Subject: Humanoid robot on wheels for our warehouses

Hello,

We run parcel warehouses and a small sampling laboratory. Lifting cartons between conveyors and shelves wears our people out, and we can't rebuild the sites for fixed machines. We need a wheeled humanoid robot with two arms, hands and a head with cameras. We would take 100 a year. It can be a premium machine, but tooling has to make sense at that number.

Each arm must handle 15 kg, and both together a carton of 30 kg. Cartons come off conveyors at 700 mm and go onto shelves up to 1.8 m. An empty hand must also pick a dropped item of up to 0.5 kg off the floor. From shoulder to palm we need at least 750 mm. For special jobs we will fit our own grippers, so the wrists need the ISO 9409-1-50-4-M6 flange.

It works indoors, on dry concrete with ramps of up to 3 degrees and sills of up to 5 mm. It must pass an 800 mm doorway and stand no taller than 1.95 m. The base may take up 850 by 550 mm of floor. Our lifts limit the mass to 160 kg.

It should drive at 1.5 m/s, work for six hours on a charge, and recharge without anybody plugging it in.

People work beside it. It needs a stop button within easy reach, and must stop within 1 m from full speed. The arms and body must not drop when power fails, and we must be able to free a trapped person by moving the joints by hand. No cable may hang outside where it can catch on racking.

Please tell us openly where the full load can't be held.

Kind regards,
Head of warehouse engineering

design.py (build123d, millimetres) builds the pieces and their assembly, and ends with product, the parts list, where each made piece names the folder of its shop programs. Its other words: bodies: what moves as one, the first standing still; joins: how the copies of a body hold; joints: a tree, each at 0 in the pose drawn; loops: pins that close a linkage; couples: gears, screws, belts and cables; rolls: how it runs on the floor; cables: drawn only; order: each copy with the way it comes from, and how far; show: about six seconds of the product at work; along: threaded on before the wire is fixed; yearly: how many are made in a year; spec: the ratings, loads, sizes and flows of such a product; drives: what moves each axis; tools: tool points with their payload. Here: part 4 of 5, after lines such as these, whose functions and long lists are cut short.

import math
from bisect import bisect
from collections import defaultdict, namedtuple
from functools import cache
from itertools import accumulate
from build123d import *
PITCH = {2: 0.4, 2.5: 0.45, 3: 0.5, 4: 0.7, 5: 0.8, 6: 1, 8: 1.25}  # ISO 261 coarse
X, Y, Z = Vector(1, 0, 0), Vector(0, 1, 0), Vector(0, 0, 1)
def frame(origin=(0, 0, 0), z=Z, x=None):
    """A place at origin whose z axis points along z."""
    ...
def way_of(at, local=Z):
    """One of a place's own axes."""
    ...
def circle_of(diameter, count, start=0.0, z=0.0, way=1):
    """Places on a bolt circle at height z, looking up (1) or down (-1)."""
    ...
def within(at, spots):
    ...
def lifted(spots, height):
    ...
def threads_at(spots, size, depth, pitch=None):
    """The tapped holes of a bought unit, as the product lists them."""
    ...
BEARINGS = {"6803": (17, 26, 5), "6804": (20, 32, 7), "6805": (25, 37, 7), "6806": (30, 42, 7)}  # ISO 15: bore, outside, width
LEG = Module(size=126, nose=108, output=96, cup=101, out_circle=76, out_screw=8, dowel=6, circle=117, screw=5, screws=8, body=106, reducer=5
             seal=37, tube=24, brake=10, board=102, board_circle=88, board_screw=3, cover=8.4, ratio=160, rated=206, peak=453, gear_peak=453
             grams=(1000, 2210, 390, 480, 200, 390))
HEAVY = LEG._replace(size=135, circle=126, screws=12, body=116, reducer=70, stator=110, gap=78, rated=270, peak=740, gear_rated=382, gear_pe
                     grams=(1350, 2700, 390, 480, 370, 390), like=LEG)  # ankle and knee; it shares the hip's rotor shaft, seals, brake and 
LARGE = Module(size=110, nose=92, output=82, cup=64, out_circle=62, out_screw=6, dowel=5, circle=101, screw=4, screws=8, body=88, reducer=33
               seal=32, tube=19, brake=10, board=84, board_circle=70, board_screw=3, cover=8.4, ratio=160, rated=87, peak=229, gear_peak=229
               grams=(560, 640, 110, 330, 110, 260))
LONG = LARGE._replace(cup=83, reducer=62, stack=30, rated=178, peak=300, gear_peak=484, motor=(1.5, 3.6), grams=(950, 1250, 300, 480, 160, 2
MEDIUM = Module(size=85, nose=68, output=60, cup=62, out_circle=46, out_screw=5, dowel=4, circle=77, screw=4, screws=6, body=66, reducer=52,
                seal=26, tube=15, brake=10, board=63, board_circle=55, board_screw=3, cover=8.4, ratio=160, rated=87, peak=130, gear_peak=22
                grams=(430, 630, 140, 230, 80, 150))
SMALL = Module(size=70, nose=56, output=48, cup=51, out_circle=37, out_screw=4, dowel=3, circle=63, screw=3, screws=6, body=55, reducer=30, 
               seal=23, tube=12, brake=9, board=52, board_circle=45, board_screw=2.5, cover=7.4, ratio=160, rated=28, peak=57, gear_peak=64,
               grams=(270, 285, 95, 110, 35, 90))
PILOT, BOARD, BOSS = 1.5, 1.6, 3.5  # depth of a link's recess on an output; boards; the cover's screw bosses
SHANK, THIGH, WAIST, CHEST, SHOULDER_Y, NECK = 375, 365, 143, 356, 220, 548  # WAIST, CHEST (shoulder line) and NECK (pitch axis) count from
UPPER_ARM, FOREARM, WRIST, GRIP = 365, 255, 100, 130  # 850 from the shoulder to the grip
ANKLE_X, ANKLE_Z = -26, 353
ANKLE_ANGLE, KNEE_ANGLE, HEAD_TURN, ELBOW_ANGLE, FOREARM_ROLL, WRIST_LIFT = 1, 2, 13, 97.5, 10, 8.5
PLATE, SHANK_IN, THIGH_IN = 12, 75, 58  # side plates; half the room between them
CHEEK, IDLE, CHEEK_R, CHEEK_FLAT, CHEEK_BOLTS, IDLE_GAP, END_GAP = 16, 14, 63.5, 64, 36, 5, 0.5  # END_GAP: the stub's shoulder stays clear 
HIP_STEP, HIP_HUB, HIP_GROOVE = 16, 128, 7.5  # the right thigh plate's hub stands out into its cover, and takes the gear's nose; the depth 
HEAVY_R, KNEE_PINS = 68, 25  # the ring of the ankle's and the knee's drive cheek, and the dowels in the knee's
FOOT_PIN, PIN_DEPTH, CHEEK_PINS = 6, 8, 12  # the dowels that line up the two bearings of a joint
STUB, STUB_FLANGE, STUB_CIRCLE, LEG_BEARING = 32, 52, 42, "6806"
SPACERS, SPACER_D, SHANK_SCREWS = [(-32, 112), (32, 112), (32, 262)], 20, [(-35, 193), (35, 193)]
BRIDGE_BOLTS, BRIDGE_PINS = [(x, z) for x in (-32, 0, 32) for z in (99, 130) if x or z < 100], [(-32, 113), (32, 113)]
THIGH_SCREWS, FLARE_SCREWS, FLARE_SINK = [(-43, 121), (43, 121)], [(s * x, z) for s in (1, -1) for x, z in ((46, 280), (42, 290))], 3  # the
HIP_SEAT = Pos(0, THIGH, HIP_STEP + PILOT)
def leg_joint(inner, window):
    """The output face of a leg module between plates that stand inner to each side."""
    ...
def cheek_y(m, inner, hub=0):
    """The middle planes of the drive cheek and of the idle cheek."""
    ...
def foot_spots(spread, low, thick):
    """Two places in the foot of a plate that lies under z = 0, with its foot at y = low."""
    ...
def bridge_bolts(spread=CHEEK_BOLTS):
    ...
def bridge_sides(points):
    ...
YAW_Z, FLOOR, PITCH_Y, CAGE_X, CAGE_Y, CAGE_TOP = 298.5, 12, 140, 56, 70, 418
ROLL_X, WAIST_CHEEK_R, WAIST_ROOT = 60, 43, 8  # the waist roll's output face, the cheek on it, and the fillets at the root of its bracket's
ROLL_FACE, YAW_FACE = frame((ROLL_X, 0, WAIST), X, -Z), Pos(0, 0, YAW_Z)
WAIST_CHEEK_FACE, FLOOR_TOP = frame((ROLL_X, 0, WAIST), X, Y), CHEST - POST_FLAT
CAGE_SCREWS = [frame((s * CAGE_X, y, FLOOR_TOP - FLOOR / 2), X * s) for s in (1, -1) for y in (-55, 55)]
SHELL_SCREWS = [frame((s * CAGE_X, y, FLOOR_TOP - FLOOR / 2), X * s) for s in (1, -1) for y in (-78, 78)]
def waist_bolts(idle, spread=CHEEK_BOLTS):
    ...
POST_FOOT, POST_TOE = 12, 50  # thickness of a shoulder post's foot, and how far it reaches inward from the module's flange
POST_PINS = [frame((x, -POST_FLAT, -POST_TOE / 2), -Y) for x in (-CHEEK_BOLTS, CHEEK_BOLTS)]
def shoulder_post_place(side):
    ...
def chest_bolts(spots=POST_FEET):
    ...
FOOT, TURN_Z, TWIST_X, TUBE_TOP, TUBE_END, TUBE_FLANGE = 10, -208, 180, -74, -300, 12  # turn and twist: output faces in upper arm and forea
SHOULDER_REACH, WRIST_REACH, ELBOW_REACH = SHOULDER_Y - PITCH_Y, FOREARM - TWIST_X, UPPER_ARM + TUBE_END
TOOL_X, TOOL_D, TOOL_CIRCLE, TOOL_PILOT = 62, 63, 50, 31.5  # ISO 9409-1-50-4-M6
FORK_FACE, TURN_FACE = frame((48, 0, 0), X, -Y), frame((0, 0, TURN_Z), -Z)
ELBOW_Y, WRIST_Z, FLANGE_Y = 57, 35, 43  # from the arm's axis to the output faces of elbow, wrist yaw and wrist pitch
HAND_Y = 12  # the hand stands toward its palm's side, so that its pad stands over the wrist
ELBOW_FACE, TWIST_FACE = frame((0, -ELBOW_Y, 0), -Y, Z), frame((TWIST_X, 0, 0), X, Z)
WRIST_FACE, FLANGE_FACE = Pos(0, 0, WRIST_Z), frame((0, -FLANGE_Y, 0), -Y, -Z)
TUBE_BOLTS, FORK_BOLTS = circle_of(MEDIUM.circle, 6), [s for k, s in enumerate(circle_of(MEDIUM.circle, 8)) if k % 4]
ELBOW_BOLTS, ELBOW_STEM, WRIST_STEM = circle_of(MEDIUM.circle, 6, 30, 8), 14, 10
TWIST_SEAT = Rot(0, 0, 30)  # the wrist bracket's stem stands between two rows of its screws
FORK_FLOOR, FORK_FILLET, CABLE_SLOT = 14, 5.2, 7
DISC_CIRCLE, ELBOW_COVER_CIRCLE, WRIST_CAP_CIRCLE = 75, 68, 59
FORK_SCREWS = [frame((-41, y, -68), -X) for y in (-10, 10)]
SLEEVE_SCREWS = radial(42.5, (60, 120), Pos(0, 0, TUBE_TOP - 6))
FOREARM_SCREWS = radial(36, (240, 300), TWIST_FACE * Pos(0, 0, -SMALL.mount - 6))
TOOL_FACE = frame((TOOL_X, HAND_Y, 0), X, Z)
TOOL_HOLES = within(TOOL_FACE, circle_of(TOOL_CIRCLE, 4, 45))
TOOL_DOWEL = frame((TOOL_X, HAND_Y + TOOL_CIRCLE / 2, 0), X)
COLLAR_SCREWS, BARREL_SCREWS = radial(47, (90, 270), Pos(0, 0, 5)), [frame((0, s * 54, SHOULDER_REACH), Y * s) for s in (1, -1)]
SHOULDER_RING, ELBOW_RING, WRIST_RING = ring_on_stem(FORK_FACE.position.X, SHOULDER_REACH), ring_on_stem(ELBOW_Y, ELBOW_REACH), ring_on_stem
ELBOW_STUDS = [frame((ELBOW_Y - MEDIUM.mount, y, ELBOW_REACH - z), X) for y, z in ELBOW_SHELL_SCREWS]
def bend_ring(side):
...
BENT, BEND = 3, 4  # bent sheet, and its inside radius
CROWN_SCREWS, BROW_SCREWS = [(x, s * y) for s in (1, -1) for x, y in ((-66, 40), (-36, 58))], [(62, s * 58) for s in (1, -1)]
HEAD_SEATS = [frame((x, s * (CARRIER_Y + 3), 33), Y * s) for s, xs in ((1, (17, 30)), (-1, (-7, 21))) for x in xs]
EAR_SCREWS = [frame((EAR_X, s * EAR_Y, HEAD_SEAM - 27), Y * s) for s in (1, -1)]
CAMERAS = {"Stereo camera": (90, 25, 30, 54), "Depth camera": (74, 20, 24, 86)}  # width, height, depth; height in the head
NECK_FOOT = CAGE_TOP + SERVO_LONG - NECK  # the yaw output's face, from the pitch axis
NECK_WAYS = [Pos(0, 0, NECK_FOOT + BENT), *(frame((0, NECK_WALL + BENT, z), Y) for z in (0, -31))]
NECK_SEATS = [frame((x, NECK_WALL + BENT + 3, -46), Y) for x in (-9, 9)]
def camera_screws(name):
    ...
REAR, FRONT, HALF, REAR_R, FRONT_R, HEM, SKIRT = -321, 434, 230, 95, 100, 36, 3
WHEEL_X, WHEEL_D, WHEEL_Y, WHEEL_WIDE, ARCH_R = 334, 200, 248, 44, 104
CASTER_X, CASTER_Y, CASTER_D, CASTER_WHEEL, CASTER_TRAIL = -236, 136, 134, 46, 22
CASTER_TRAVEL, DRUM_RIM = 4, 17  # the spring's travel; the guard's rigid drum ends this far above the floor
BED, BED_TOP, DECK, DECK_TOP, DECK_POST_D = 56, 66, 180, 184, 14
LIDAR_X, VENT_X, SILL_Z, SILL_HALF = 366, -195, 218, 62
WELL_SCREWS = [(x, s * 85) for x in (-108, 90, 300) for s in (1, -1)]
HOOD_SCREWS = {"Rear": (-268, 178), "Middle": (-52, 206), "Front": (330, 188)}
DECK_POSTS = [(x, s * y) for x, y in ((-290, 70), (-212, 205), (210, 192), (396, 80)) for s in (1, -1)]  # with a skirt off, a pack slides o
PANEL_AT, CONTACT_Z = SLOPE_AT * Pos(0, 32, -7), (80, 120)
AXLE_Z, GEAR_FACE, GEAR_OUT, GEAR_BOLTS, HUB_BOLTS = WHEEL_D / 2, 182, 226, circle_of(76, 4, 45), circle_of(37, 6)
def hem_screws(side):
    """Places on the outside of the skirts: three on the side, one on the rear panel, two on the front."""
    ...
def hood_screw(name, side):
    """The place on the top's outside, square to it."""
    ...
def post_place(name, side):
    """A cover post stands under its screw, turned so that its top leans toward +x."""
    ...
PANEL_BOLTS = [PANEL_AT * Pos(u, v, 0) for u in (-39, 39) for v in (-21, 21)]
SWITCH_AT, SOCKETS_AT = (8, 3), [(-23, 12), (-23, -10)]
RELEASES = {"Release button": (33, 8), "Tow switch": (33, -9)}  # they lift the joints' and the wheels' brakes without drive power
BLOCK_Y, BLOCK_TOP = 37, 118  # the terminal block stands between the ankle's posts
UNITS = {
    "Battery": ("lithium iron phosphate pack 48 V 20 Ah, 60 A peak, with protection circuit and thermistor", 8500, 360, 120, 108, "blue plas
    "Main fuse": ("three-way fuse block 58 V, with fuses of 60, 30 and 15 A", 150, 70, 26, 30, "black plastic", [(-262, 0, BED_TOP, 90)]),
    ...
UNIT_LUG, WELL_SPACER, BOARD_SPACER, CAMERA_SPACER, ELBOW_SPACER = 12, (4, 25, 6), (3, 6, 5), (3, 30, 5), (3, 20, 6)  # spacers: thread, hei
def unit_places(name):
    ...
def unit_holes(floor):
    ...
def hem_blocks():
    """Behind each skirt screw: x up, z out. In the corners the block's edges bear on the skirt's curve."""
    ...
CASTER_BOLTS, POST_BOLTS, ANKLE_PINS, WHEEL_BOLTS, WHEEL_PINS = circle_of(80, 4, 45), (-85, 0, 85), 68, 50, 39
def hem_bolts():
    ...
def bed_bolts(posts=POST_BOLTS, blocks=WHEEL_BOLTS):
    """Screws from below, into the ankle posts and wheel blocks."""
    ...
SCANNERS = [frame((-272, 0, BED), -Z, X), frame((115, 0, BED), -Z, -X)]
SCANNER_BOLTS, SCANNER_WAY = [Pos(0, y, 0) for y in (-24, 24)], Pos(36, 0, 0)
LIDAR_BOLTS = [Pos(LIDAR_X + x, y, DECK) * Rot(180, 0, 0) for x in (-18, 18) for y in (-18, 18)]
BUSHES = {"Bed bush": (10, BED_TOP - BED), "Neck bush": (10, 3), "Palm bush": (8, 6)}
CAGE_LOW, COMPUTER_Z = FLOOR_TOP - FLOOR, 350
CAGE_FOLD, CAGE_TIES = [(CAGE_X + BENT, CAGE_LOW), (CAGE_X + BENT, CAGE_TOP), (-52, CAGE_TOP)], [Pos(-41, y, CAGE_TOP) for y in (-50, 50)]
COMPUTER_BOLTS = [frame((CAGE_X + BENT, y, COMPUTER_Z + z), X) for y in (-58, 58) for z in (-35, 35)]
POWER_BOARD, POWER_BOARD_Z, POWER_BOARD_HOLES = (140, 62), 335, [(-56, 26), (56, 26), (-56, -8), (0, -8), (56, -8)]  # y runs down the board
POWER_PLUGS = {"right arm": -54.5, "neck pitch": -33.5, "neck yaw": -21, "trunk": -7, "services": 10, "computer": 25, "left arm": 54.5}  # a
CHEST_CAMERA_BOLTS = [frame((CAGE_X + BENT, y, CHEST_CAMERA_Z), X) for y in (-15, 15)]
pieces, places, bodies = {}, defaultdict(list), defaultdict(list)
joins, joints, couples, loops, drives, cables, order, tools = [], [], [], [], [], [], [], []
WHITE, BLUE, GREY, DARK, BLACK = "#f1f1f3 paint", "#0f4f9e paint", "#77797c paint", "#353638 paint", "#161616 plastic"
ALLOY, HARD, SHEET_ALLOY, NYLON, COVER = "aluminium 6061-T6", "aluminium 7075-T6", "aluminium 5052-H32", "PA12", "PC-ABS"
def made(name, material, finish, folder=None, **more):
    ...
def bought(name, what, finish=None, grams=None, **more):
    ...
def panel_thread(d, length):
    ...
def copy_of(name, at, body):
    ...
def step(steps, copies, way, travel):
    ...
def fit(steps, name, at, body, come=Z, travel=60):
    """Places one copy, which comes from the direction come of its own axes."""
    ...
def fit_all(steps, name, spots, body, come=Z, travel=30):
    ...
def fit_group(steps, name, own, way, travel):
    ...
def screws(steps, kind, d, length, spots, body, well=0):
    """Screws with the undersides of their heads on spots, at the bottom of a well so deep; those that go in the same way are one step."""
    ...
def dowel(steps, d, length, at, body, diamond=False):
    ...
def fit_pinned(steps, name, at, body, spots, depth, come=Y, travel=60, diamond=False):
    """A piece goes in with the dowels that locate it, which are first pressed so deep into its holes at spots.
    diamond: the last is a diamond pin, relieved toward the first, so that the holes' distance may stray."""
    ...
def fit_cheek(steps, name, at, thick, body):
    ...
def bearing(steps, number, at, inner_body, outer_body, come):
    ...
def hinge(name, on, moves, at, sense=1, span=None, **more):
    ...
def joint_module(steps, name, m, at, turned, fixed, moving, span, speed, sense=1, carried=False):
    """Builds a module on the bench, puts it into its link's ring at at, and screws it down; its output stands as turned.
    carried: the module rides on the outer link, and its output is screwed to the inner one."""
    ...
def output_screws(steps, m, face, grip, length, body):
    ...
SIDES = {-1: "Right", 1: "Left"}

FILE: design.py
for name in ("Tool flange", "Knuckle", "Right thumb knuckle", "Left thumb knuckle", *(f"{digit} {bone}" for digit in ("Finger", "Thumb") for bone in ("proximal", "middle", "distal"))):
    made(name, HARD, WHITE)
made("Stub shaft", "alloy steel 42CrMo4", "steel")
made("Bed plate", "mild steel S235", "black paint")
for name in ("Neck bracket", "Camera carrier"):
    made(name, "structural steel S355", "black paint")
for name in ("Deck", "Chest cage", "Board wall", "Switch plate"):
    made(name, SHEET_ALLOY, "aluminium")
for name in ("Finger first link", "Finger second link", "Thumb first link", "Thumb second link"):
    made(name, "stainless steel 304", "steel")
for name in ("Front top cover", "Rear top cover", "Right side skirt", "Left side skirt"):
    made(name, "ABS", "#f1f1f3 plastic")
for name in ("Ankle fairing", "Shank cover", "Thigh cover", "Front knee shell", "Rear knee shell", "Chest shell", "Back shell", "Elbow shell"):
    made(name, COVER, WHITE)
for name in ("Ankle cap", "Knee cap"):
    made(name, COVER, BLUE)
for name in ("Upper arm sleeve", "Right front panel", "Left front panel"):
    made(name, "ASA", WHITE)
made("Shoulder barrel", "ASA", DARK)
for name in ("Rear panel", "Shin cover", "Front waist cover", "Rear waist cover", "Shoulder collar", "Front shoulder cheek", "Rear shoulder cheek", "Wrist shell", "Wrist lid", "Wrist top", "Wrist cuff",
             "Chin shell", "Crown shell", "Brow shell",
             *(f"{side} {kind}" for side in SIDES.values() for kind in ("wheel arch", "side panel", "outer forearm shell", "inner forearm shell", "wrist barrel", "back of hand", "palm shell"))):
    made(name, NYLON, WHITE)
for name in ("Shoulder ring", "Shoulder disc", "Upper arm ring", "Elbow cover", "Forearm ring", "Wrist strip", "Outer wrist cap", "Inner wrist cap", "Ear disc"):
    made(name, NYLON, BLUE)
for name, colour in (("Neck sleeve", DARK), ("Service plate", GREY), *((f"{where} cover post", "grey plastic") for where in HOOD_SCREWS)):
    made(name, NYLON, colour)
made("Power board", "FR4", "green")
made("Hand board", "FR4", "green")

for name, (what, grams, *_, finish, _) in UNITS.items():
    bought(name, what, finish, grams)
WHEEL_MOTOR = "servo gear motor 48 V 200 W with planetary gearbox 20:1, brake and encoder, 10 N m rated, 30 peak"
bought("Wheel motor", WHEEL_MOTOR, "black anodised aluminium", 2300)
bought("Wheel motor flange", WHEEL_MOTOR, "steel", 240, threads=threads_at(lifted(HUB_BOLTS, GEAR_OUT - GEAR_FACE), 5, 12))
bought("Drive wheel", "drive wheel 200 x 44, polyurethane on aluminium, 150 kg", BLACK, 1500)
CASTER = f"low twin-wheel swivel castor 46 mm with skirted guard and preloaded rubber spring, {CASTER_TRAVEL} mm travel, 120 kg"
bought("Caster plate", CASTER, BLACK, 620, threads=threads_at(lifted(CASTER_BOLTS, BED), 6, 8))
bought("Caster skirt", CASTER, "#161616 rubber", material="rubber NBR")
bought("Caster fork", CASTER, "zinc steel", 95)
bought("Caster wheels", CASTER, BLACK, 140)
bought("Lidar", "3D lidar 360 degrees, 24 V 7 W", "#3a3b3e plastic", 265, threads=threads_at([frame((x, y, 0), -Z) for x in (-18, 18) for y in (-18, 18)], 3, 7))
bought("Main switch", "rotary main switch 60 V 16 A, 22 mm", "#b9bbc4 plastic", 70, threads=panel_thread(22, 12))
bought("Floor scanner", "2D lidar 360 degrees, 12 m, 5 V 1.5 W over USB", BLACK, 45)
bought("Release button", "push button 12 mm, momentary make contact 24 V 2 A", "nickel", 12, threads=panel_thread(12, 12))
bought("Tow switch", "key switch 12 mm, one make and one break contact 24 V 2 A", "nickel", 16, threads=panel_thread(12, 12))
bought("Panel socket", "M12 panel socket, 8 pins", "nickel", 18, threads=panel_thread(12, 12))
bought("Charging contact", "nickel-plated charging contact plate 60 V 30 A", "nickel", 70, material="copper", threads=threads_at([frame((x, 0, 0), -Z) for x in (-25, 25)], 3, 4))
STOP = "emergency stop button 22 mm, two break contacts 24 V 6 A"
bought("Stop switch", STOP, "#d5d7de plastic", 45, threads=panel_thread(22, 12))
bought("Stop button", STOP, "#b5122b plastic", 10)
for d in (12, 22):
    bought(f"Panel nut M{d}", f"panel nut M{d}x1", "nickel", d / 4, threads=threads_at([Pos(0, 0, 3)], d, 3, 1))
for name, (d, high, stud) in (("Well spacer", WELL_SPACER), ("Board spacer", BOARD_SPACER), ("Camera spacer", CAMERA_SPACER), ("Elbow spacer", ELBOW_SPACER)):
    bought(name, f"hexagon spacer M{d} x {high}, male-female", "brass", material="brass C360",
           threads=[*threads_at([Pos(0, 0, high)], d, min(high - 1, 2.5 * d)), {"male": True, "d": d, "pitch": PITCH[d], "from": (0, 0, 0), "to": (0, 0, -stud)}])
bought("Hand board spacer", "nylon spacer 2.7 x 5 x 2", "white plastic", material="PA6")
bought("Computer", "vision computer 24 V 60 W with three GMSL2 inputs, heat sink, fan, microphones and speaker", "black anodised aluminium", 780)
bought("Stereo camera", "stereo camera 12 V 3 W, GMSL2 and supply on one coaxial lead with MMCX plugs", "#2a2b2d plastic", 75)
bought("Depth camera", "structured-light camera 12 V 3 W, GMSL2 and supply on one coaxial lead with MMCX plugs", "#2a2b2d plastic", 60)
NECK_SERVO = "hollow-shaft servo actuator 46 mm 24 V with strain wave reducer 100:1, 5 N m rated, 10 peak"
bought("Neck servo", NECK_SERVO, "black anodised aluminium", 270, threads=threads_at(lifted(SERVO_BACK, SERVO_LONG), 3, 7))
bought("Neck servo output", NECK_SERVO, "steel", 45, threads=threads_at(SERVO_OUT, 3, 7))
bought("Force sensor", "six-axis force sensor 500 N 30 N m, 24 V, ISO 9409-1-50-4-M6", WHITE, 190, threads=threads_at(lifted(ROOT_BOLTS, SENSOR_RIM + SENSOR_NOSE), 4, 8))
FINGER_MOTOR = "worm gear motor 10 mm 24 V 2 W with planetary gearhead 64:1, self-locking worm 24:1, slip clutch and potentiometer, 0.75 N m rated, 1.4 peak"
bought("Finger motor", FINGER_MOTOR, "blackened steel", 26)
bought("Finger hub", FINGER_MOTOR, "steel", 2)
bought("Finger shaft", "hardened knurled pin 4 x 20", "steel", material="stainless steel 420")
for kind in ("Finger", "Thumb", "Palm"):
    bought(f"{kind} pad", "self-adhesive rubber pad, 1.5 thick", "#d9dadd rubber", material="rubber")
for name, (d, length) in BUSHES.items():
    bought(name, f"nylon cable bush {d} x {length}", "black plastic", material="PA6")


# ---------------------------------------------------------------- the robot, put together from the floor up
ANKLE_AT = Pos(ANKLE_X, 0, ANKLE_Z)
SHANK_AT = ANKLE_AT * Rot(0, ANKLE_ANGLE, 0)
THIGH_AT = SHANK_AT * Pos(0, 0, SHANK) * Rot(0, KNEE_ANGLE, 0)
HIP_AT = Pos((THIGH_AT * Pos(0, 0, THIGH)).position)
HEAD_AT = HIP_AT * Pos(0, 0, NECK) * Rot(0, 0, HEAD_TURN)
ANKLE_MODULE, KNEE_MODULE, HIP_MODULE = ANKLE_AT * leg_joint(SHANK_IN, -Z), THIGH_AT * leg_joint(SHANK_IN, Z), HIP_AT * leg_joint(THIGH_IN + HIP_STEP, Z - X)
ROLL_MODULE, YAW_MODULE = HIP_AT * WAIST_CHEEK_FACE, HIP_AT * YAW_FACE
POWER_BOARD_AT = HIP_AT * frame((-CAGE_X - BENT - BOARD_SPACER[1], 0, POWER_BOARD_Z), -X, Y)


def sideways(link, side, y):
    """The place of a plate that lies y to that side of a link, looking outward, with its own y up."""
    return link * frame((0, side * y, 0), Y * side, X * -side)


def through_panel(steps, name, at, d, thick, body):
    fit(steps, name, at, body, Z, 40)
    fit(steps, f"Panel nut M{d}", at * Pos(0, 0, -thick - 3), body, -Z, 36)


def assemble_base():
    fit(order, "Bed plate", Pos(), "base")
    fit_all(order, "Hem block", hem_blocks(), "base", -X)
    screws(order, "Button", 4, 20, hem_bolts(), "base")  # low heads: the packs slide out over them
    for name, side, y, thick in (("Drive post", -1, SHANK_IN + PILOT - HEAVY.mount, CHEEK), ("Idle post", 1, SHANK_IN - IDLE_GAP, IDLE)):
        fit_pinned(order, name, sideways(ANKLE_AT, side, y), "base", foot_spots(ANKLE_PINS, BED_TOP - ANKLE_Z, thick), PIN_DEPTH, diamond=True)
    gears = {side: sideways(Pos(WHEEL_X, 0, AXLE_Z), side, GEAR_FACE) for side in SIDES}
    for gear in gears.values():
        fit_pinned(order, "Wheel block", gear, "base", foot_spots(WHEEL_PINS, BED_TOP - AXLE_Z, CHEEK), PIN_DEPTH, diamond=True)
    screws(order, "Cap", 8, 25, bed_bolts(), "base")
    for side, gear in gears.items():
        wheel, swivel, rollers = (f"{SIDES[side].lower()} {name}" for name in ("wheel", "castor", "castor wheels"))
        step(order, motor := [copy_of("Wheel motor", gear, "base"), copy_of("Wheel motor flange", gear, wheel)], Y * side, 135)
        screws(order, "Cap", 6, 20, within(gear, lifted(GEAR_BOLTS, 8)), "base")
        hinge(wheel, "base", wheel, gear, side)
        drives.append({"joint": wheel, "by": motor, "rated": 10, "peak": 30, "speed": 860, "brake": True})
        caster = Pos(CASTER_X, side * CASTER_Y, 0)
        axle = caster * frame((-CASTER_TRAIL, 0, CASTER_WHEEL / 2), Y)
        step(order, [copy_of("Caster plate", caster, "base"), copy_of("Caster skirt", caster, "base"), copy_of("Caster fork", caster, swivel), copy_of("Caster wheels", axle, rollers)], -Z, 30)
        screws(order, "Cap", 6, 16, within(caster, lifted(CASTER_BOLTS, BED_TOP)), "base")
        hinge(swivel, "base", swivel, caster * Pos(0, 0, BED - 6))
        hinge(rollers, swivel, rollers, axle)
    for at in SCANNERS:
        joins.append([fit(order, "Bed bush", at * SCANNER_WAY, "base", Z, 12), "Bed plate-1", "glue"])
        fit(order, "Floor scanner", at, "base", Z, 15)
        screws(order, "Cap", 3, 10, within(at, lifted(SCANNER_BOLTS, 3)), "base")
    fit_units(BED_TOP, 10)
    fit_all(order, "Deck post", [Pos(x, y, BED_TOP) for x, y in DECK_POSTS], "base")
    screws(order, "Cap", 6, 20, [frame((x, y, BED), -Z) for x, y in DECK_POSTS], "base")
    fit(deck := [], "Deck", Pos(), "base")
    fit(deck, "Lidar", Pos(LIDAR_X, 0, DECK_TOP), "base")
    fit_all(deck, "Well spacer", [Pos(x, y, DECK_TOP) for x, y in WELL_SCREWS], "base")
    screws(deck, "Cap", 3, 10, LIDAR_BOLTS, "base")
    for name in HOOD_SCREWS:
        fit_all(deck, f"{name} cover post", feet := [post_place(name, side)[0] for side in SIDES], "base")
        screws(deck, "Tapping", 2.9, 13, [frame((f.position.X, f.position.Y, DECK), -Z) for f in feet], "base")
    fit_group(order, "deck", deck, Z, 240)
    screws(order, "Cap", 6, 16, [Pos(x, y, DECK_TOP) for x, y in DECK_POSTS], "base")
    fit_units(DECK_TOP, 8)


def fit_units(floor, length):
    for name in UNITS:
        fit_all(order, name, [at for at in unit_places(name) if abs(at.position.Z - floor) < 1], "base", Z, 130)
    screws(order, "Cap", 4, length, lifted(unit_holes(floor), 3), "base")


def cover_base():
    fit(rear := [], "Rear panel", Pos(), "base")
    fit(switches := [], "Switch plate", PANEL_AT, "base")
    through_panel(switches, "Main switch", PANEL_AT * Pos(*SWITCH_AT, 1.5), 22, 1.5, "base")
    for name, (u, v) in (*(("Panel socket", at) for at in SOCKETS_AT), *RELEASES.items()):
        through_panel(switches, name, PANEL_AT * Pos(u, v, 1.5), 12, 1.5, "base")
    fit_group(rear, "switch plate", switches, way_of(PANEL_AT), 45)
    screws(rear, "Tapping", 2.2, 6.5, lifted(PANEL_BOLTS, 1.5), "base")
    fit_all(rear, "Charging contact", [frame((REAR + 6, 0, z), -X, Y) for z in CONTACT_Z], "base")
    screws(rear, "Cap", 3, 6, [frame((REAR + 9, y, z), X) for z in CONTACT_Z for y in (-25, 25)], "base")
    for name in ("Front", "Rear"):
        fit(order, f"{name} top cover", Pos(), "base", Z, 230)
    screws(order, "Button", 4, 10, [Pos(x, y, WELL_Z) for x, y in WELL_SCREWS], "base")
    screws(order, "Tapping", 2.9, 9.5, [hood_screw(name, side) for name in HOOD_SCREWS for side in SIDES], "base")
    fit_group(order, "rear panel", rear, -X, 70)
    for side, word in SIDES.items():
        skirt = fit(order, f"{word} side skirt", Pos(), "base", Y * side, 80)
        fit(order, f"{word} front panel", Pos(), "base", X, 110)
        joins.append([fit(order, f"{word} wheel arch", Pos(), "base", Y * side), skirt, "glue"])
        screws(order, "Button", 4, 10, hem_screws(side), "base")
        fit(order, "Drive wheel", hub := sideways(Pos(WHEEL_X, 0, AXLE_Z), side, WHEEL_Y), f"{word.lower()} wheel")
        screws(order, "Cap", 5, 25, within(hub, lifted(HUB_BOLTS, -5)), f"{word.lower()} wheel")


def fit_stub(steps, at, ring, body):
    joins.append([ring, fit(steps, "Stub shaft", at, body, Z, 30), "glue"])
    screws(steps, "Cap", 4, 12, within(at, circle_of(STUB_CIRCLE, 3, 0, 4)), body)


def fit_cap(steps, kind, at, turn, length, body):
    fit(steps, f"{kind} cap", at := at * Rot(0, 0, turn), body, Z, 20)
    screws(steps, "Cap", 4, length, [at * Pos(0, CAPS[kind][2], CAP_SEAT)], body)

def leg_bearing(steps, at, inner_body, outer_body):
    """Into the seat whose mouth is at; gives the inner ring."""
    return bearing(steps, LEG_BEARING, at * Pos(0, 0, -BEARINGS[LEG_BEARING][2]), inner_body, outer_body, Z)[0]


def hip_group(right_plate):
    """The hip's cheeks and module, with the waist bracket on them."""
    hanging = HIP_AT * Rot(0, 180, 0)
    fit_cheek(own := [], "Drive cheek", sideways(hanging, -1, THIGH_IN + HIP_STEP + PILOT - LEG.mount), CHEEK, "hip")
    joint_module(own, "hip", LEG, HIP_MODULE, right_plate * HIP_SEAT, "hip", "thigh", (-17, 103), 60, -1, carried=True)
    fit(own, "Waist bracket", HIP_AT, "hip")
    fit_cheek(own, "Idle cheek", idle := sideways(hanging, 1, THIGH_IN - IDLE_GAP), IDLE, "hip")
    screws(own, "Cap", 8, 16, within(HIP_AT, lifted(waist_bolts(False), -5.5)), "hip")
    screws(own, "Button", 8, 20, within(HIP_AT, waist_bolts(True)), "hip")  # low heads, under the waist covers' shoulder
    return own, leg_bearing(own, idle, "thigh", "hip")


def thigh_group(right_shank):
    plates = {side: sideways(THIGH_AT, side, THIGH_IN) for side in SIDES}
    bolts = lambda side: within(plates[side], [Pos(x, z, PLATE - 6.5) for x, z in BRIDGE_BOLTS])
    cheek = sideways(THIGH_AT * Rot(0, 180, 0), -1, SHANK_IN + PILOT - HEAVY.mount)
    fit_pinned(own := [], "Knee cheek", cheek, "thigh", foot_spots(KNEE_PINS, -HEAVY_R, CHEEK), PIN_DEPTH, travel=20)
    joint_module(own, "knee", HEAVY, KNEE_MODULE, right_shank * Pos(0, SHANK, PILOT), "thigh", "shank", (0, 150 + KNEE_ANGLE), 60, carried=True)
    fit_pinned(own, "Thigh bridge", THIGH_AT, "thigh", bridge_sides(BRIDGE_PINS), 12, Z)
    screws(own, "Cap", 8, 25, within(THIGH_AT, bridge_bolts()), "thigh")
    fit(own, "Right thigh plate", plates[-1], "thigh", Z, 30)
    screws(own, "Cap", 6, 16, bolts(-1), "thigh")
    hip, hip_ring = hip_group(plates[-1])
    fit_group(own, "hip", hip, Y, 60)
    output_screws(own, LEG, plates[-1] * HIP_SEAT, PLATE - PILOT, 22, "thigh")
    fit(own, "Left thigh plate", plates[1], "thigh", Z, 30)
    screws(own, "Cap", 6, 16, bolts(1), "thigh")
    fit_stub(own, plates[1] * Pos(0, THIGH, PLATE), hip_ring, "thigh")
    knee_ring = leg_bearing(own, plates[1] * Pos(0, 0, PLATE), "shank", "thigh")
    for way, word in ((1, "Front"), (-1, "Rear")):
        fit(own, f"{word} knee shell", THIGH_AT, "thigh", X * way, 115)
    screws(own, "Cap", 3, 8, within(THIGH_AT, KNEE_SEATS), "thigh")
    screws(own, "Tapping", 2.9, 9.5, within(THIGH_AT, KNEE_TIES), "thigh")
    for plate in plates.values():
        fit(own, "Thigh cover", plate, "thigh", Z, 40)
        screws(own, "Button", 3, 8, within(plate, THIGH_SEATS), "thigh")
        for way in (1, -1):  # in between the plates from the front and from the back
            screws(own, "Tapping", 2.9, 19, within(plate, [frame((x, z, FLARE_SINK), -Z) for x, z in FLARE_SCREWS if way * x > 0]), "thigh")
            own.append({"put": own.pop()["put"], "path": [[round(v, 3) for v in way_of(plate, move) * far] for move, far in ((-Z, 24), (X * way, 60))]})
        fit_cap(own, "Knee", plate * Pos(0, THIGH, HIP_OUT - THIGH_IN), 180, 30, "thigh")
    return own, knee_ring


def assemble_leg():
    plates = {side: sideways(SHANK_AT, side, SHANK_IN) for side in SIDES}
    spacer_screws = lambda side: within(SHANK_AT, [frame((x, side * (SHANK_IN + PLATE), z), Y * side) for x, z in SPACERS])
    joint_module(order, "ankle", HEAVY, ANKLE_MODULE, plates[-1] * Pos(0, 0, PILOT), "base", "shank", (-ANKLE_ANGLE, 80 - ANKLE_ANGLE), 45, -1)
    ankle_ring = leg_bearing(order, sideways(ANKLE_AT, 1, SHANK_IN - IDLE_GAP), "shank", "base")
    fit(order, "Ankle fairing", ANKLE_AT, "base", Z, 220)
    screws(order, "Cap", 3, 8, within(ANKLE_AT, FAIRING_SEATS), "base")
    fit(order, "Shank plate", plates[-1], "shank", Z, 8)
    output_screws(order, HEAVY, plates[-1] * Pos(0, 0, PILOT), PLATE - PILOT, 22, "shank")
    fit_all(order, "Shank spacer", [SHANK_AT * frame((x, -SHANK_IN, z), Y, X) for x, z in SPACERS], "shank")
    screws(order, "Cap", 6, 25, spacer_screws(-1), "shank")
    thigh, knee_ring = thigh_group(plates[-1])
    fit_group(order, "thigh", thigh, Y, 60)
    output_screws(order, HEAVY, plates[-1] * Pos(0, SHANK, PILOT), PLATE - PILOT, 22, "shank")
    fit(order, "Shank plate", plates[1], "shank", Z, 8)
    fit_stub(order, plates[1] * Pos(0, 0, PLATE), ankle_ring, "shank")
    fit_stub(order, plates[1] * Pos(0, SHANK, PLATE), knee_ring, "shank")
    screws(order, "Cap", 6, 25, spacer_screws(1), "shank")  # the two stubs have set the plate
    for plate in plates.values():
        order.append({"put": [copy_of("Shank cover", plate, "shank")], "path": [[round(v, 3) for v in way_of(plate) * 23], [0, 0, 40]]})
        screws(order, "Tapping", 2.9, 19, within(plate, [frame((x, z, 0), -Z) for x, z in SHANK_SCREWS]), "shank")
        fit_cap(order, "Ankle", plate * Pos(0, 0, LEG_OUT - SHANK_IN), 180, 20, "shank")
        fit_cap(order, "Knee", plate * Pos(0, SHANK, LEG_OUT - SHANK_IN), 0, 20, "shank")
    fit(order, "Shin cover", SHANK_AT, "shank", X)
    screws(order, "Cap", 4, 10, within(SHANK_AT, lifted(SHIN_SCREWS, 3)), "shank")


def neck_servo(steps, name, at, turned, fixed, moving, come, span, sense):
    step(steps, servo := [copy_of("Neck servo", at, fixed), copy_of("Neck servo output", turned, moving)], come, 60)
    screws(steps, "Cap", 3, 8, within(at, lifted(SERVO_BACK, SERVO_LONG + BENT)), fixed)
    hinge(name, fixed, moving, at, sense, span)
    drives.append({"joint": name, "by": servo, "rated": 5, "peak": 10, "speed": 120})


def fit_stop(steps, at):
    step(steps, [copy_of(name, at, "chest") for name in ("Stop switch", "Stop button")], way_of(at), 40)
    fit(steps, "Panel nut M22", at * Pos(0, 0, -6), "chest", -Z, 36)


def pitch_module(side):
    return HIP_AT * frame((0, side * PITCH_Y, CHEST), Y * side, Z - X)


def assemble_torso():
    joint_module(order, "waist roll", LONG, ROLL_MODULE, HIP_AT * WAIST_CHEEK_FACE, "hip", "waist", (-20, 20), 60)
    fit(order, "Waist cheek", HIP_AT, "waist", X, 8)
    output_screws(order, LONG, HIP_AT * WAIST_CHEEK_FACE, 7, 16, "waist")
    for way, word in ((1, "Front"), (-1, "Rear")):
        fit(order, f"{word} waist cover", HIP_AT, "hip", X * way, 90)
        screws(order, "Cap", 3, 8, within(HIP_AT, rim_seats(cheek_y(LEG, THIGH_IN, HIP_STEP), -90 + 45 * way)), "hip")
    joint_module(order, "waist yaw", LARGE, YAW_MODULE, YAW_MODULE, "waist", "chest", (-90, 90), 90)
    fit(floor := [], "Chest floor", HIP_AT, "chest")
    for side in SIDES:
        fit_pinned(floor, "Shoulder post", HIP_AT * shoulder_post_place(side), "chest", POST_PINS, POST_FOOT)
    screws(floor, "Cap", 8, 22, within(HIP_AT, chest_bolts()), "chest")
    fit_group(order, "chest floor", floor, Z, 30)
    output_screws(order, LARGE, YAW_MODULE, FLOOR - PILOT, 20, "chest")
    for side, word in SIDES.items():
        joint_module(order, f"{word.lower()} shoulder pitch", LARGE, pitch_module(side), arm_places(side).bracket, "chest", f"{word.lower()} shoulder", (-170, 170), 90, -side)
    fit(cage := [], "Chest cage", HIP_AT, "chest")
    neck = Pos(0, 0, NECK_FOOT)
    neck_servo(cage, "neck yaw", HIP_AT * Pos(0, 0, NECK) * neck, HEAD_AT * neck, "chest", "neck", Z, (-90 - HEAD_TURN, 90 - HEAD_TURN), 1)
    fit(cage, "Board wall", HIP_AT, "chest", -X)
    screws(cage, "Cap", 3, 6, within(HIP_AT, CAGE_TIES), "chest")
    fit_group(order, "cage", cage, Z, 170)
    screws(order, "Cap", 4, 12, within(HIP_AT, lifted(CAGE_SCREWS, BENT)), "chest")
    fit(order, "Computer", HIP_AT * frame((CAGE_X + BENT, 0, COMPUTER_Z), X, Y), "chest")
    screws(order, "Cap", 3, 6, within(HIP_AT, lifted(COMPUTER_BOLTS, 3)), "chest")
    fit_all(order, "Camera spacer", within(HIP_AT, CHEST_CAMERA_BOLTS), "chest")
    fit(order, "Stereo camera", HIP_AT * frame((CAGE_X + BENT + CAMERA_SPACER[1], 0, CHEST_CAMERA_Z), X, Y), "chest")
    screws(order, "Cap", 3, 12, within(HIP_AT, lifted(CHEST_CAMERA_BOLTS, CAMERA_SPACER[1] + 7)), "chest")
    fit_all(order, "Board spacer", [POWER_BOARD_AT * Pos(u, v, -BOARD_SPACER[1]) for u, v in POWER_BOARD_HOLES], "chest")
    fit(order, "Power board", POWER_BOARD_AT, "chest")
    screws(order, "Cap", 3, 6, [POWER_BOARD_AT * Pos(u, v, BOARD) for u, v in POWER_BOARD_HOLES], "chest")
    shell = fit(back := [], "Back shell", HIP_AT, "chest")
    fit_stop(back, HIP_AT * STOP_AT)
    joins.append([fit(back, "Service plate", HIP_AT * SERVICE_AT, "chest"), shell, "glue"])
    fit_group(order, "back", back, -X, 175)
    fit(front := [], "Chest shell", HIP_AT, "chest")
    fit_stop(front, HIP_AT * FRONT_STOP_AT)
    fit_group(order, "chest front", front, X, 140)
    screws(order, "Cap", 4, 12, within(HIP_AT, lifted(SHELL_SCREWS, 4)), "chest")
    screws(order, "Tapping", 2.9, 9.5, within(HIP_AT, TORSO_TIES), "chest")
    for side, word in SIDES.items():
        fit(order, f"{word} side panel", HIP_AT, "chest", Y * side)
        screws(order, "Tapping", 2.2, 9.5, [HIP_AT * frame((x, side * (PANEL_TAB + 5), z), Y * side) for x, z in PANEL_SCREWS], "chest")


def fit_camera(name):
    fit(order, name, HEAD_AT * frame((CARRIER_X, 0, CAMERAS[name][3]), X, Y), "head")
    screws(order, "Cap", 3, 10, within(HEAD_AT, lifted(camera_screws(name), 7)), "head")


def assemble_head():
    pitch = HEAD_AT * frame((0, BENT - CARRIER_Y, 0), -Y)
    bracket = fit(bushed := [], "Neck bracket", HEAD_AT, "neck")
    joins.extend([bush, bracket, "glue"] for bush in fit_all(bushed, "Neck bush", within(HEAD_AT, NECK_WAYS), "neck", Z, 6))
    fit_group(order, "neck bracket", bushed, Z, 60)
    screws(order, "Cap", 3, 8, within(HEAD_AT, lifted(SERVO_OUT, NECK_FOOT + BENT)), "neck")
    fit(order, "Neck sleeve", HEAD_AT, "neck", Z, 95)
    screws(order, "Cap", 3, 6, within(HEAD_AT, NECK_SEATS), "neck")
    neck_servo(order, "neck pitch", pitch, pitch, "neck", "head", way_of(pitch), (-35, 35), -1)
    carrier = fit(order, "Camera carrier", HEAD_AT, "head", Z, 50)
    joins.append([fit(order, "Neck bush", pitch * Pos(0, 0, BENT), "head", Z, 6), carrier, "glue"])
    screws(order, "Cap", 3, 8, within(pitch, lifted(SERVO_OUT, BENT)), "head")
    fit(order, "Chin shell", HEAD_AT, "head", Z, 145)
    screws(order, "Cap", 3, 6, within(HEAD_AT, HEAD_SEATS), "head")
    for name in CAMERAS:
        fit_camera(name)
    fit(order, "Brow shell", HEAD_AT, "head", X, 90)
    screws(order, "Tapping", 2.9, 13, [HEAD_AT * frame((x, y, HEAD_SEAM - 4), -Z) for x, y in BROW_SCREWS], "head", 70)
    fit(order, "Crown shell", HEAD_AT, "head")
    screws(order, "Tapping", 2.9, 13, [HEAD_AT * Pos(x, y, HEAD_SEAM + 4) for x, y in CROWN_SCREWS], "head")
    fit_all(order, "Ear disc", [sideways(HEAD_AT * Pos(EAR_X, 0, HEAD_SEAM), side, EAR_Y) for side in SIDES], "head")
    screws(order, "Tapping", 2.9, 9.5, within(HEAD_AT, lifted(EAR_SCREWS, 2)), "head")


Arm = namedtuple("Arm", "bracket upper tube elbow forearm cheek wrist foot hand flange")


def arm_places(side):
    """The left arm has the right arm's pieces, turned over about their links' axes."""
    over = 180 * (side > 0)
    upper = HIP_AT * Pos(0, side * SHOULDER_Y, CHEST)
    tube, forearm = upper * Rot(0, 0, over), upper * Pos(0, 0, -UPPER_ARM) * Rot(0, 90 - ELBOW_ANGLE, 0)
    wrist = forearm * Pos(FOREARM, 0, 0) * Rot(side * FOREARM_ROLL, 0, 0)
    hand = wrist * Pos(WRIST, 0, 0) * Rot(0, -WRIST_LIFT, 0)
    return Arm(HIP_AT * frame((0, side * PITCH_Y, CHEST), Y * side, X), upper, tube, tube * frame((0, 0, TUBE_END), -Z, -Y), forearm, forearm * Rot(over, 0, 0),
               wrist, wrist * frame((-WRIST_REACH, 0, 0), X, Z), hand, hand * Rot(over, 0, 0))


def fit_cover(steps, name, at, seats, kind, d, length, body):
    fit(steps, name, at, body, Z, 15)
    screws(steps, kind, d, length, within(at, seats), body)


def foot_screws(steps, d, length, at, spots, body):
    """A bracket's screws are brought in under its ring, each from its own side of the stem."""
    for way in (1, -1):
        screws(steps, "Cap", d, length, within(at, [s for s in spots if way * (s.position.X + 1) > 0]), body)
        steps.append({"put": steps.pop()["put"], "path": [[round(v, 3) for v in way_of(at, move) * far] for move, far in ((Z, length + 1), (X * way, 60))]})


def assemble_upper_arm(steps, side):
    a, word = arm_places(side), SIDES[side].lower()
    upper, lower = f"{word} upper arm", f"{word} lower arm"
    fit(steps, "Upper arm tube", a.tube, upper)
    fit(steps, "Shoulder fork", a.upper, upper, Z, 20)
    screws(steps, "Cap", 4, 25, within(a.upper, lifted(FORK_BOLTS, TUBE_TOP + FORK_FLOOR)), upper)
    joint_module(steps, f"{word} upper arm turn", MEDIUM, a.upper * TURN_FACE, a.tube * TURN_FACE, upper, lower, (-170, 170), 120, side)
    fit(steps, "Upper arm sleeve", a.tube, upper, -Z, 140)
    screws(steps, "Cap", 3, 8, within(a.tube, lifted(SLEEVE_SCREWS, 2.6)), upper)
    fit(steps, "Lower arm tube", a.tube, lower, -Z, 30)
    output_screws(steps, MEDIUM, a.tube * TURN_FACE, 8, 16, lower)
    fit(steps, "Upper arm ring", a.tube, lower, -Z, 100)
    screws(steps, "Button", 3, 8, within(a.tube, RING_SEATS), lower)
    fit(steps, "Elbow bracket", a.elbow, lower, Z, 20)
    foot_screws(steps, 4, 16, a.elbow, ELBOW_BOLTS, lower)
    joint_module(steps, f"{word} elbow", MEDIUM, a.elbow * ELBOW_RING, a.cheek * ELBOW_FACE, lower, f"{word} forearm", (-ELBOW_ANGLE, 130 - ELBOW_ANGLE), 120, -side)
    fit_all(steps, "Elbow spacer", within(a.elbow, ELBOW_STUDS), lower)
    for half in (a.upper, a.upper * Rot(0, 0, 180)):
        fit(steps, "Elbow shell", half, lower, -Y, 70)
        screws(steps, "Cap", 3, 8, within(half, ELBOW_SEATS), lower)


def twist_module(side):
    return arm_places(side).cheek * TWIST_FACE * Rot(0, 0, 60)


def assemble_forearm(steps, side):
    a, word = arm_places(side), SIDES[side].lower()
    forearm, wrist, link, hand = (f"{word} {name}" for name in ("forearm", "wrist", "wrist link", "hand"))
    fit(steps, f"{SIDES[side]} forearm cheek", a.cheek, forearm, -Y, 80)
    output_screws(steps, MEDIUM, a.cheek * ELBOW_FACE, 4.5, 12, forearm)
    joint_module(steps, f"{word} forearm turn", SMALL, twist_module(side), a.foot * TWIST_SEAT, forearm, wrist, (-170 - FOREARM_ROLL, 170 - FOREARM_ROLL), 120, side)
    for way, kind, screw in ((-side, "inner", ("Tapping", 2.2, 6.5)), (side, "outer", ("Button", 2.5, 12))):
        fit(steps, f"{SIDES[side]} {kind} forearm shell", a.forearm, forearm, Y * way, 100)
        fit_cover(steps, "Elbow cover", a.forearm * frame((0, way * ELBOW_PAD, 0), Y * way, X), circle_of(ELBOW_COVER_CIRCLE, 3, 60, 1.2), *screw, forearm)
    screws(steps, "Cap", 3, 8, within(a.cheek, lifted(FOREARM_SCREWS, 3)), forearm)
    fit(foot := [], "Wrist bracket", a.foot, wrist)
    fit(foot, "Forearm ring", a.foot, wrist, -Z, 20)
    screws(foot, "Button", 3, 8, within(a.foot, TWIST_SEATS), wrist)
    fit_group(steps, f"{word} wrist bracket", foot, way_of(a.foot), 20)
    foot_screws(steps, SMALL.out_screw, 16, a.foot, within(TWIST_SEAT, lifted(SMALL.out_holes, FOOT)), wrist)
    fit(steps, "Wrist shell", a.wrist, wrist, X, 110)
    joint_module(steps, f"{word} wrist yaw", SMALL, a.foot * WRIST_RING, a.wrist * WRIST_FACE * Rot(0, 0, 90), wrist, link, (-90, 90), 120, -side)
    fit(steps, "Wrist lid", a.wrist, wrist, -Z, 15)
    screws(steps, "Cap", 3, 45, within(a.wrist, LID_SEATS), wrist)
    fit(steps, "Wrist link", a.wrist, link, Z, 80)
    output_screws(steps, SMALL, a.wrist * WRIST_FACE * Rot(0, 0, 90), 5, 12, link)
    joint_module(steps, f"{word} wrist pitch", SMALL, a.wrist * bend_ring(side), a.flange * FLANGE_FACE, link, hand, (-60 - WRIST_LIFT, 60 - WRIST_LIFT), 120, -side)
    fit(steps, f"{SIDES[side]} wrist barrel", a.wrist, link, Y * -side, 90)
    fit_cover(steps, "Inner wrist cap", sideways(a.wrist * Pos(WRIST, 0, 0), -side, BARREL_Y), circle_of(64, 3, 90, 1.2), "Cap", 3, 45, link)
    top = fit(steps, "Wrist top", a.wrist, link, Z, 25)
    screws(steps, "Cap", 2.5, 6, within(a.wrist, TOP_SEATS), link)
    joins.append([fit(steps, "Wrist strip", a.wrist, link, Z, 10), top, "glue"])
    fit(steps, "Tool flange", a.flange, hand, -Y, 95)
    output_screws(steps, SMALL, a.flange * FLANGE_FACE, 4, 10, hand)
    fit(steps, "Wrist cuff", a.flange, hand, -Y, 65)
    fit_cover(steps, "Outer wrist cap", a.flange * FLANGE_FACE * Pos(0, 0, CUFF_Y - FLANGE_Y), circle_of(WRIST_CAP_CIRCLE, 3, 30, 1.2), "Button", 2.5, 10, hand)


def assemble_digit(steps, name, kind, d, root, knuckle, hand, bend):
    """One motor turns the first bone; two crossed links bend the other two with it."""
    first, second, third, link, tip_link = (f"{name} {part}" for part in ("proximal", "middle", "distal", "link", "tip link"))
    pivot = lambda p: root * frame((p.X, 0, p.Z), Y)
    (a, b), (c, e), middle_at, distal_at = link_ends(d, False), link_ends(d, True), X * d.first, X * (d.first + d.second)

    def peg(own, length, p, y, way, body, *seats):
        bought(piece := f"Finger pin 2x{length}", f"hardened knurled pin 2 x {length}", "steel", material="stainless steel 420")  # knurled at its seat only; drawn plain
        new = fit(own, piece, root * frame((p.X, y, p.Z), Y * way), body, Z, length + 2)
        joins.extend([new, seat, "press"] for seat in seats)

    step(steps, motor := [copy_of("Finger motor", root, hand), copy_of("Finger hub", root, first)], way_of(root, -Z), 20)
    peg(steps, 20, Vector(WORM_LUG[0], 0, WORM_LUG[1]), -10, 1, hand, knuckle, motor[0])
    proximal = fit(steps, f"{kind} proximal", root, first, X, 20)
    axle = fit(steps, "Finger shaft", root, first, Y, 22)
    joins.extend([axle, seat, "press"] for seat in (proximal, motor[1]))
    middle = fit(linked := [], f"{kind} middle", root * Pos(middle_at), second)
    peg(linked, 8, b, LINK_Y + LINK_T - 8, 1, second, middle)
    fit(linked, f"{kind} first link", root * frame((a.X, LINK_Y, a.Z), Y, b - a), link, Z, 5)
    fit_group(steps, second, linked, way_of(root, Vector(0.28, 0, -0.96)), 18)
    peg(steps, 4, a, LINK_Y, 1, hand, knuckle)
    peg(steps, 20, middle_at, -10, 1, first, proximal)
    step(steps, [copy_of(f"{kind} second link", root * frame((c.X, -LINK_Y, c.Z), -Y, e - c), tip_link)], way_of(root, -Z), 15)
    peg(steps, 4, c, -LINK_Y, -1, first, proximal)
    distal = fit(steps, f"{kind} distal", root * Pos(distal_at), third, X, 20)
    peg(steps, 16, distal_at, -8, 1, third, distal)
    peg(steps, 4, e, -LINK_Y, -1, third, distal)
    joins.append([fit(steps, f"{kind} pad", root, first, -Z, 5), proximal, "glue"])
    hinge(name, hand, first, pivot(Vector()), span=(0, bend))
    for joint, on, at in ((second, first, middle_at), (third, second, distal_at), (link, hand, a), (tip_link, first, c)):
        hinge(joint, on, joint, pivot(at))
    loops.extend({"between": pair, "at": tuple(pivot(p).position), "axis": tuple(way_of(root, Y))} for pair, p in (([link, second], b), ([tip_link, third], e)))
    drives.append({"joint": name, "by": motor, "rated": 0.75, "peak": 1.4, "speed": 45})


DIGITS = ("forefinger", "middle finger", "ring finger", "little finger")


def palm_place(side):
    return arm_places(side).hand * Pos(TOOL_X + SENSOR_RIM, -side * HAND_Y, 0)


def hand_board_place(side):
    return palm_place(side) * frame((HAND_BOARD_AT[0], -side * (PALM_PLATE + 2), HAND_BOARD_AT[1]), Y * -side, X)


def assemble_hand(steps, side):
    a, word, palm, board = arm_places(side), SIDES[side].lower(), palm_place(side), hand_board_place(side)
    hand = f"{word} hand"
    joins.append([dowel(steps, 6, 10, a.flange * TOOL_DOWEL * Pos(0, 0, -6), hand), f"Tool flange-{len(places['Tool flange'])}", "press"])
    fit(steps, "Force sensor", a.flange * TOOL_FACE, hand, Z, 20)
    screws(steps, "Cap", 6, 12, within(a.flange, lifted(TOOL_HOLES, SENSOR_RIM - 6.5)), hand)
    plate = fit(bushed := [], "Palm plate", palm, hand)
    joins.append([fit(bushed, "Palm bush", palm * frame((SENSOR_NOSE, 0, 0), -X), hand, Z, 10), plate, "glue"])
    fit_group(steps, f"{word} palm plate", bushed, way_of(palm, X), 20)
    tools.append({"on": plate, "at": tuple((a.hand * Pos(GRIP, -side * HAND_Y, 0)).position), "payload_kg": 15})
    screws(steps, "Cap", 4, 12, within(palm * frame((SENSOR_NOSE + 6, 0, 0), X, Z), ROOT_BOLTS), hand)
    fit_all(steps, "Hand board spacer", [board * Pos(u, v, -2) for u, v in HAND_BOARD_HOLES], hand)
    fit(steps, "Hand board", board, hand)
    screws(steps, "Cap", 2.5, 8, [board * Pos(u, v, BOARD) for u, v in HAND_BOARD_HOLES], hand)
    for k, name in enumerate(DIGITS):
        root = palm * finger_root(k, side)
        assemble_digit(finger := [], f"{word} {name}", "Finger", FINGER, root, fit(finger, "Knuckle", root, hand), hand, 80)
        fit_group(steps, f"{word} {name}", finger, way_of(root, X), 50)
        screws(steps, "Button", 2.5, 10, [root * Pos(x, 0, 7.5) for x in KNUCKLE_SCREWS], hand)
    root = palm * thumb_root(side)
    assemble_digit(thumb := [], f"{word} thumb", "Thumb", THUMB, root, fit(thumb, f"{SIDES[side]} thumb knuckle", root, hand), hand, 60)
    fit_group(steps, f"{word} thumb", thumb, way_of(palm, Y * -side), 30)
    screws(steps, "Button", 2.5, 10, [root * frame((x, side * (THUMB_Y + PALM_PLATE), z), Y * side) for x, z in THUMB_SCREWS], hand)
    shell = fit(steps, f"{SIDES[side]} palm shell", palm, hand, Y * -side, 40)
    screws(steps, "Tapping", 2.2, 13, within(palm, plate_spots(PALM_SCREWS, side)), hand)
    joins.append([fit(steps, "Palm pad", palm * frame((sum(PLINTH[:2]) / 2, -side * PLINTH_Y, sum(PLINTH[2:]) / 2), Y * -side, X), hand, Z, 15), shell, "glue"])
    fit(steps, f"{SIDES[side]} back of hand", palm, hand, Y * side, 30)
    screws(steps, "Button", 2.5, 8, within(palm, plate_spots(BACK_SCREWS, side, 3)), hand)

def assemble_arm(side):
    """The shoulder goes onto the chest; the rest is built on a bench, and hung on the shoulder by its fork."""
    a, word = arm_places(side), SIDES[side].lower()
    shoulder, upper, bench = f"{word} shoulder", f"{word} upper arm", []
    fit(order, "Shoulder bracket", a.bracket, shoulder, Z, 30)
    output_screws(order, LARGE, a.bracket, FOOT, 20, shoulder)
    fit_all(order, "Shoulder collar", [a.bracket, a.bracket * Rot(0, 0, 180)], shoulder, Y, 70)
    fit(order, "Shoulder ring", a.bracket, shoulder, Z, 140)
    screws(order, "Cap", 3, 25, within(a.bracket, COLLAR_SEATS), shoulder)
    joint_module(order, f"{word} shoulder roll", LARGE, a.bracket * SHOULDER_RING, a.upper * FORK_FACE, shoulder, upper, (-15, 150), 90, side)
    fit(order, "Shoulder barrel", a.bracket, shoulder, -X, 100)
    screws(order, "Button", 3, 8, within(a.bracket, lifted(BARREL_SCREWS, 2)), shoulder)
    assemble_upper_arm(bench, side)
    assemble_forearm(bench, side)
    assemble_hand(bench, side)
    fit_group(order, f"{word} arm", bench, X, 110)
    output_screws(order, LARGE, a.upper * FORK_FACE, 5, 16, upper)
    fit(order, "Front shoulder cheek", a.upper, upper, X, 70)
    fit(order, "Rear shoulder cheek", a.upper, upper, -X, 70)
    screws(order, "Cap", 3, 8, within(a.upper, lifted(FORK_SCREWS, 3)), upper)
    for way, screw in ((1, ("Button", 2.5, 16)), (-1, ("Tapping", 2.2, 6.5))):
        fit_cover(order, "Shoulder disc", a.upper * frame((way * CHEEK_X, 0, 0), X * way, -Y * way), circle_of(DISC_CIRCLE, 3, 30, 1.2), *screw, upper)


# ---------------------------------------------------------------- cables
def on(body, at, *points):
    """Corners of a cable's way that move with one body."""
    return [(body, (at * Pos(p)).position) for p in points]


def cable(d, *runs, finish="black rubber"):
    """A cable along corners, bent at each of them with a radius of a little over three diameters."""
    owners, points = zip(*(corner for run in runs for corner in run))
    ways = [(b - a).normalized() for a, b in zip(points, points[1:])]
    through = [(owners[0], points[0], ways[0])]
    for body, corner, u, v in zip(owners[1:], points[1:], ways, ways[1:]):
        reach = 3.1 * d * math.tan(math.radians(u.get_angle(v)) / 2)
        through += [(body, corner - u * reach, u), (body, corner + v * reach, v)] if reach > 0.9 else [(body, corner, (u + v).normalized())]
    through.append((owners[-1], points[-1], ways[-1]))
    cables.append({"d": d, "finish": finish, "through": [[body, [round(c, 2) for c in p], [round(c, 4) for c in way]] for body, p, way in through]})


def plug_level(m):
    return -(m.deck + BOARD + (m.cover - 1.2) / 2)


def window_plug(m, at, body, aside=0.0):
    """The plug behind the cover's window, for a cable from the module's own link."""
    return on(body, at, (m.tube / 2 + (16 if m.size > 100 else 10), aside, plug_level(m)))


def over_plugs(m, at, body, aside):
    """In at the window and over the board's plugs, for a lead that only passes."""
    return on(body, at, (m.board / 2, aside, 1 - m.length), (m.tube / 2 + 17, aside, 1 - m.length), (m.tube / 2 + 9, 2, plug_level(m) - 1.5))


def bore_plug(m, at, body, output, aside=0.0):
    """From the board's second plug, past the cover's tie, into the output tube, in which the cores twist."""
    return on(body, at, (-m.tube / 2 - 8, aside, plug_level(m)), (m.tube / 8, aside, plug_level(m)), (m.tube / 8, aside, 20 - m.deck)) + on(output, at, (0, aside, -12))


def wire_base():
    base, red = lambda *points: on("base", Pos(), *points), "red rubber"
    switch = lambda u, v, *depths: on("base", PANEL_AT, *((SWITCH_AT[0] + u, SWITCH_AT[1] + v, -depth) for depth in (30.5, *depths)))
    socket = lambda k, depth: on("base", PANEL_AT, (*SOCKETS_AT[k], -14.5), (*SOCKETS_AT[k], -depth))
    release = lambda name, u, depth: on("base", PANEL_AT * Pos(u, 0, 0), (*RELEASES[name], -18.5), (*RELEASES[name], -depth))
    for s in SIDES:
        cable(6, base((-185, s * 110, 140), (-262, s * 110, 140), (-262, s * 24, 140), (-262, s * 24, 96)), finish=red)  # pack to fuse
        cable(6, base((100, s * 82, 139), (100, BLOCK_Y + s * 10, 139), (30, BLOCK_Y + s * 10, 139), (30, BLOCK_Y + s * 10, BLOCK_TOP)))  # pack to the block's return bar
        cable(6, base((286, s * 25, 88), (WHEEL_X, s * 25, 88), (WHEEL_X, s * 56, 88)), finish="orange rubber")  # wheel motor, brake and encoder
        cable(3, base((-152, s * 40, 100), (-179, s * 40, 100)))  # relay to contactor coil
    cable(4, switch(-4, -3, 50), base((-254, -4, 96)), finish=red)  # fuse to switch
    cable(6, base((-256, -12, 96), (-256, -12, 116), (-254, -40, 148), (-216, -40, 148), (-216, -40, 126)), finish=red)  # fuse to contactors
    cable(6, base((-192, -40, 126), (-192, -40, 148), (-192, 28, 148), (-192, 28, 126)), finish=red)
    cable(6, base((-205, 52, 126), (-205, 52, 166), (-70, BLOCK_Y, 166), (-70, BLOCK_Y, BLOCK_TOP)), finish=red)  # contactors to block
    cable(5, base((REAR + 6, 0, CONTACT_Z[0]), (-302, 0, CONTACT_Z[0])), finish=red)  # contact to diode
    cable(5, base((-282, 0, 78), (-275, 0, 78)), finish=red)  # diode to fuse
    cable(5, base((REAR + 6, 0, CONTACT_Z[1]), (-296, 0, CONTACT_Z[1]), (-284, -40, 118), (-240, -96, 112), (-185, -96, 112)))  # contact to the packs' return
    cable(6, base((45, BLOCK_Y, 92), (186, BLOCK_Y, 92)))  # block to wheel drive
    cable(4, base((186, -25, 74), (162, -25, 74)))  # brake resistor
    cable(4, switch(0, 5, 44), base((-232, 10, 194), (-150, 150, 194), (51, 150, 194)))  # switch to converter
    cable(4, base((130, 120, 195), (130, -120, 195)))  # converter to controller
    cable(4, base((110, 120, 195), (110, 42, 195), (10, 42, 195), (10, 42, BLOCK_TOP)))  # converter to block
    cable(4, base((110, -120, 195), (110, 28, 195), (10, 28, 195), (10, 28, BLOCK_TOP)))  # bus to block
    cable(4, base((175, -120, 195), (175, -70, 195), (200, -40, 195), (200, -40, 100)))  # bus to wheel drive
    cable(4, base((190, -120, 195), (190, -85, 195), (215, -55, 195), (215, 0, 195), (LIDAR_X - 32.5, 0, 195)))  # lidar
    cable(4, socket(0, 32), base((-236, 20, 206), (-150, -150, 202), (51, -150, 202)))  # service socket
    cable(4, socket(1, 40), base((-140, 10, 172), (-140, 10, 154)))  # socket of the stop pendant
    cable(4, base((-128, 34, 90), (-85, 34, 90)))  # 24 V to the relay, and the brake line back to the block
    for way in (((-128, 25, 82), (-85, 25, 82)),  # from the relay's instant contacts: the run line, to the block and on to every drive board
                ((-128, -45, 94), (186, -45, 94)),  # to the wheel drive's quick-stop input
                ((-128, -38, 130), (-95, -38, 130), (-95, -38, 195), (-60, -135, 195), (51, -135, 195))):  # to the controller's stop input
        cable(3, base(*way), finish="yellow rubber")
    cable(3, release("Tow switch", 2, 42), base((-140, -30, 172), (-140, -30, 154)), finish="yellow rubber")  # the tow switch opens the stop loop
    cable(3, release("Tow switch", -2, 32), base((-266, -31, 210), (-252, 50, 210), (-252, 80, 210)))  # tow switch to release relay
    cable(3, release("Release button", 0, 40), base((-254, -33, 212), (-246, 50, 210), (-246, 80, 210)))  # release button to release relay
    cable(4, base((51, 175, 196), (-190, 175, 196), (-190, 128, 196), (-222, 128, 196)), finish=red)  # the converter charges the rescue battery, past the release relay
    cable(4, base((-228, -76, 211), (-228, 80, 211)), finish=red)  # rescue battery to release relay
    cable(4, base((-222, 100, 189), (-140, 100, 189), (-140, 46, 189), (-100, 46, 189), (-100, 46, 94), (-85, 46, 94)), finish=red)  # release relay to block: logic, brake line and free line
    cable(3, base((-222, 112, 189), (225, 112, 189), (225, 40, 189), (225, 40, 100)), finish=red)  # release relay to the wheels' brakes
    for at, way in zip(SCANNERS, (((-236, 0, 190), (-150, -178, 190), (51, -178, 190)), ((79, 0, 160), (150, -30, 160), (150, -30, 195), (150, -120, 195)))):
        cable(3, on("base", at, (19, 0, 12)), on("base", at * SCANNER_WAY, (0, 0, 12)), base(*way))  # floor scanner to controller


def trunk_spans(s, plugged=True):
    """The way from the base to the chest, from one drive board to the next, s to the side of the trunk's middle. A lead that isn't plugged runs past the boards."""
    plate, hub, groove = -SHANK_IN - 7.05, -SHANK_IN - 16, HIP_GROOVE - THIGH_IN - PLATE - HIP_STEP - 4
    bore = lambda *where: bore_plug(*where)[not plugged:]
    window = window_plug if plugged else over_plugs
    feed = window(HEAVY, ANKLE_MODULE, "base", s)
    y = feed[0][1].Y
    start = [(ANKLE_X + s, y, BLOCK_TOP)] if plugged else [(-140, 30, 154), (-140, 30, 174), (ANKLE_X + s, y, 174)]
    knee_rim = [(s, y, HEAVY.board / 2 + 4)] * plugged
    return [on("base", Pos(), *start) + feed,
            bore(HEAVY, ANKLE_MODULE, "base", "shank", s) + on("shank", SHANK_AT, (s, hub, 0), (s, hub, 62), (s, plate, 105), (s, plate, SHANK - 105), (s, hub, SHANK - 62), (s, hub, SHANK))
            + bore(HEAVY, KNEE_MODULE, "thigh", "shank", -s)[::-1],
            window(HEAVY, KNEE_MODULE, "thigh", -s)[::-1] + on("thigh", THIGH_AT, *knee_rim, (13 + s, -63.5, 195), (13 + s, -63.5, 240), (15 + s, groove, 295), (s, groove, 330), (s, groove, THIGH))
            + bore(LEG, HIP_MODULE, "hip", "thigh", -s)[::-1],
            window(LEG, HIP_MODULE, "hip", -s)[::-1] + on("hip", HIP_AT, (1.2 * s - 56, 32.7, 56), (s - 52, 20, 88), (s - 44, 53.5, WAIST - 22), (ROLL_X + plug_level(LONG), 60, WAIST + s))
            + window(LONG, ROLL_MODULE, "hip", s),
            bore(LONG, ROLL_MODULE, "hip", "waist", s) + on("waist", HIP_AT, (ROLL_X + 15, s, WAIST), (ROLL_X + 15, s, YAW_Z + plug_level(LARGE))) + window(LARGE, YAW_MODULE, "waist", s),
            bore(LARGE, YAW_MODULE, "waist", "chest", s) + on("chest", HIP_AT, (0, s, 386 if plugged else 376))]


def wire_trunk():
    for d, aside, plug, finish in ((6, 0, "trunk", "black rubber"), (4, 5.2, "services", "grey rubber")):
        *spans, last = trunk_spans(aside)
        for span in (*spans, last + board_plug(POWER_PLUGS[plug], 386)):
            cable(d, span, finish=finish)
    cable(3, *trunk_spans(-4.7, plugged=False), on("chest", HIP_AT * STOP_AT, (0, -5, -56), (0, -5, -34)), finish="yellow rubber")  # both channels of the stop buttons
    cable(3, on("chest", HIP_AT * STOP_AT, (11, 0, -28), (52, 0, -28)), on("chest", HIP_AT, (-68, 78, 422), (70, 78, 422)),
          on("chest", HIP_AT * FRONT_STOP_AT, (0, 45, -28), (0, 11, -28)), finish="yellow rubber")  # from the back button to the front one, in series


def board_plug(y, z):
    """Out of the cage's rear window, and down into a plug on the power board."""
    return on("chest", HIP_AT, (-71, y, z), (-71, y, POWER_BOARD_Z + 27))
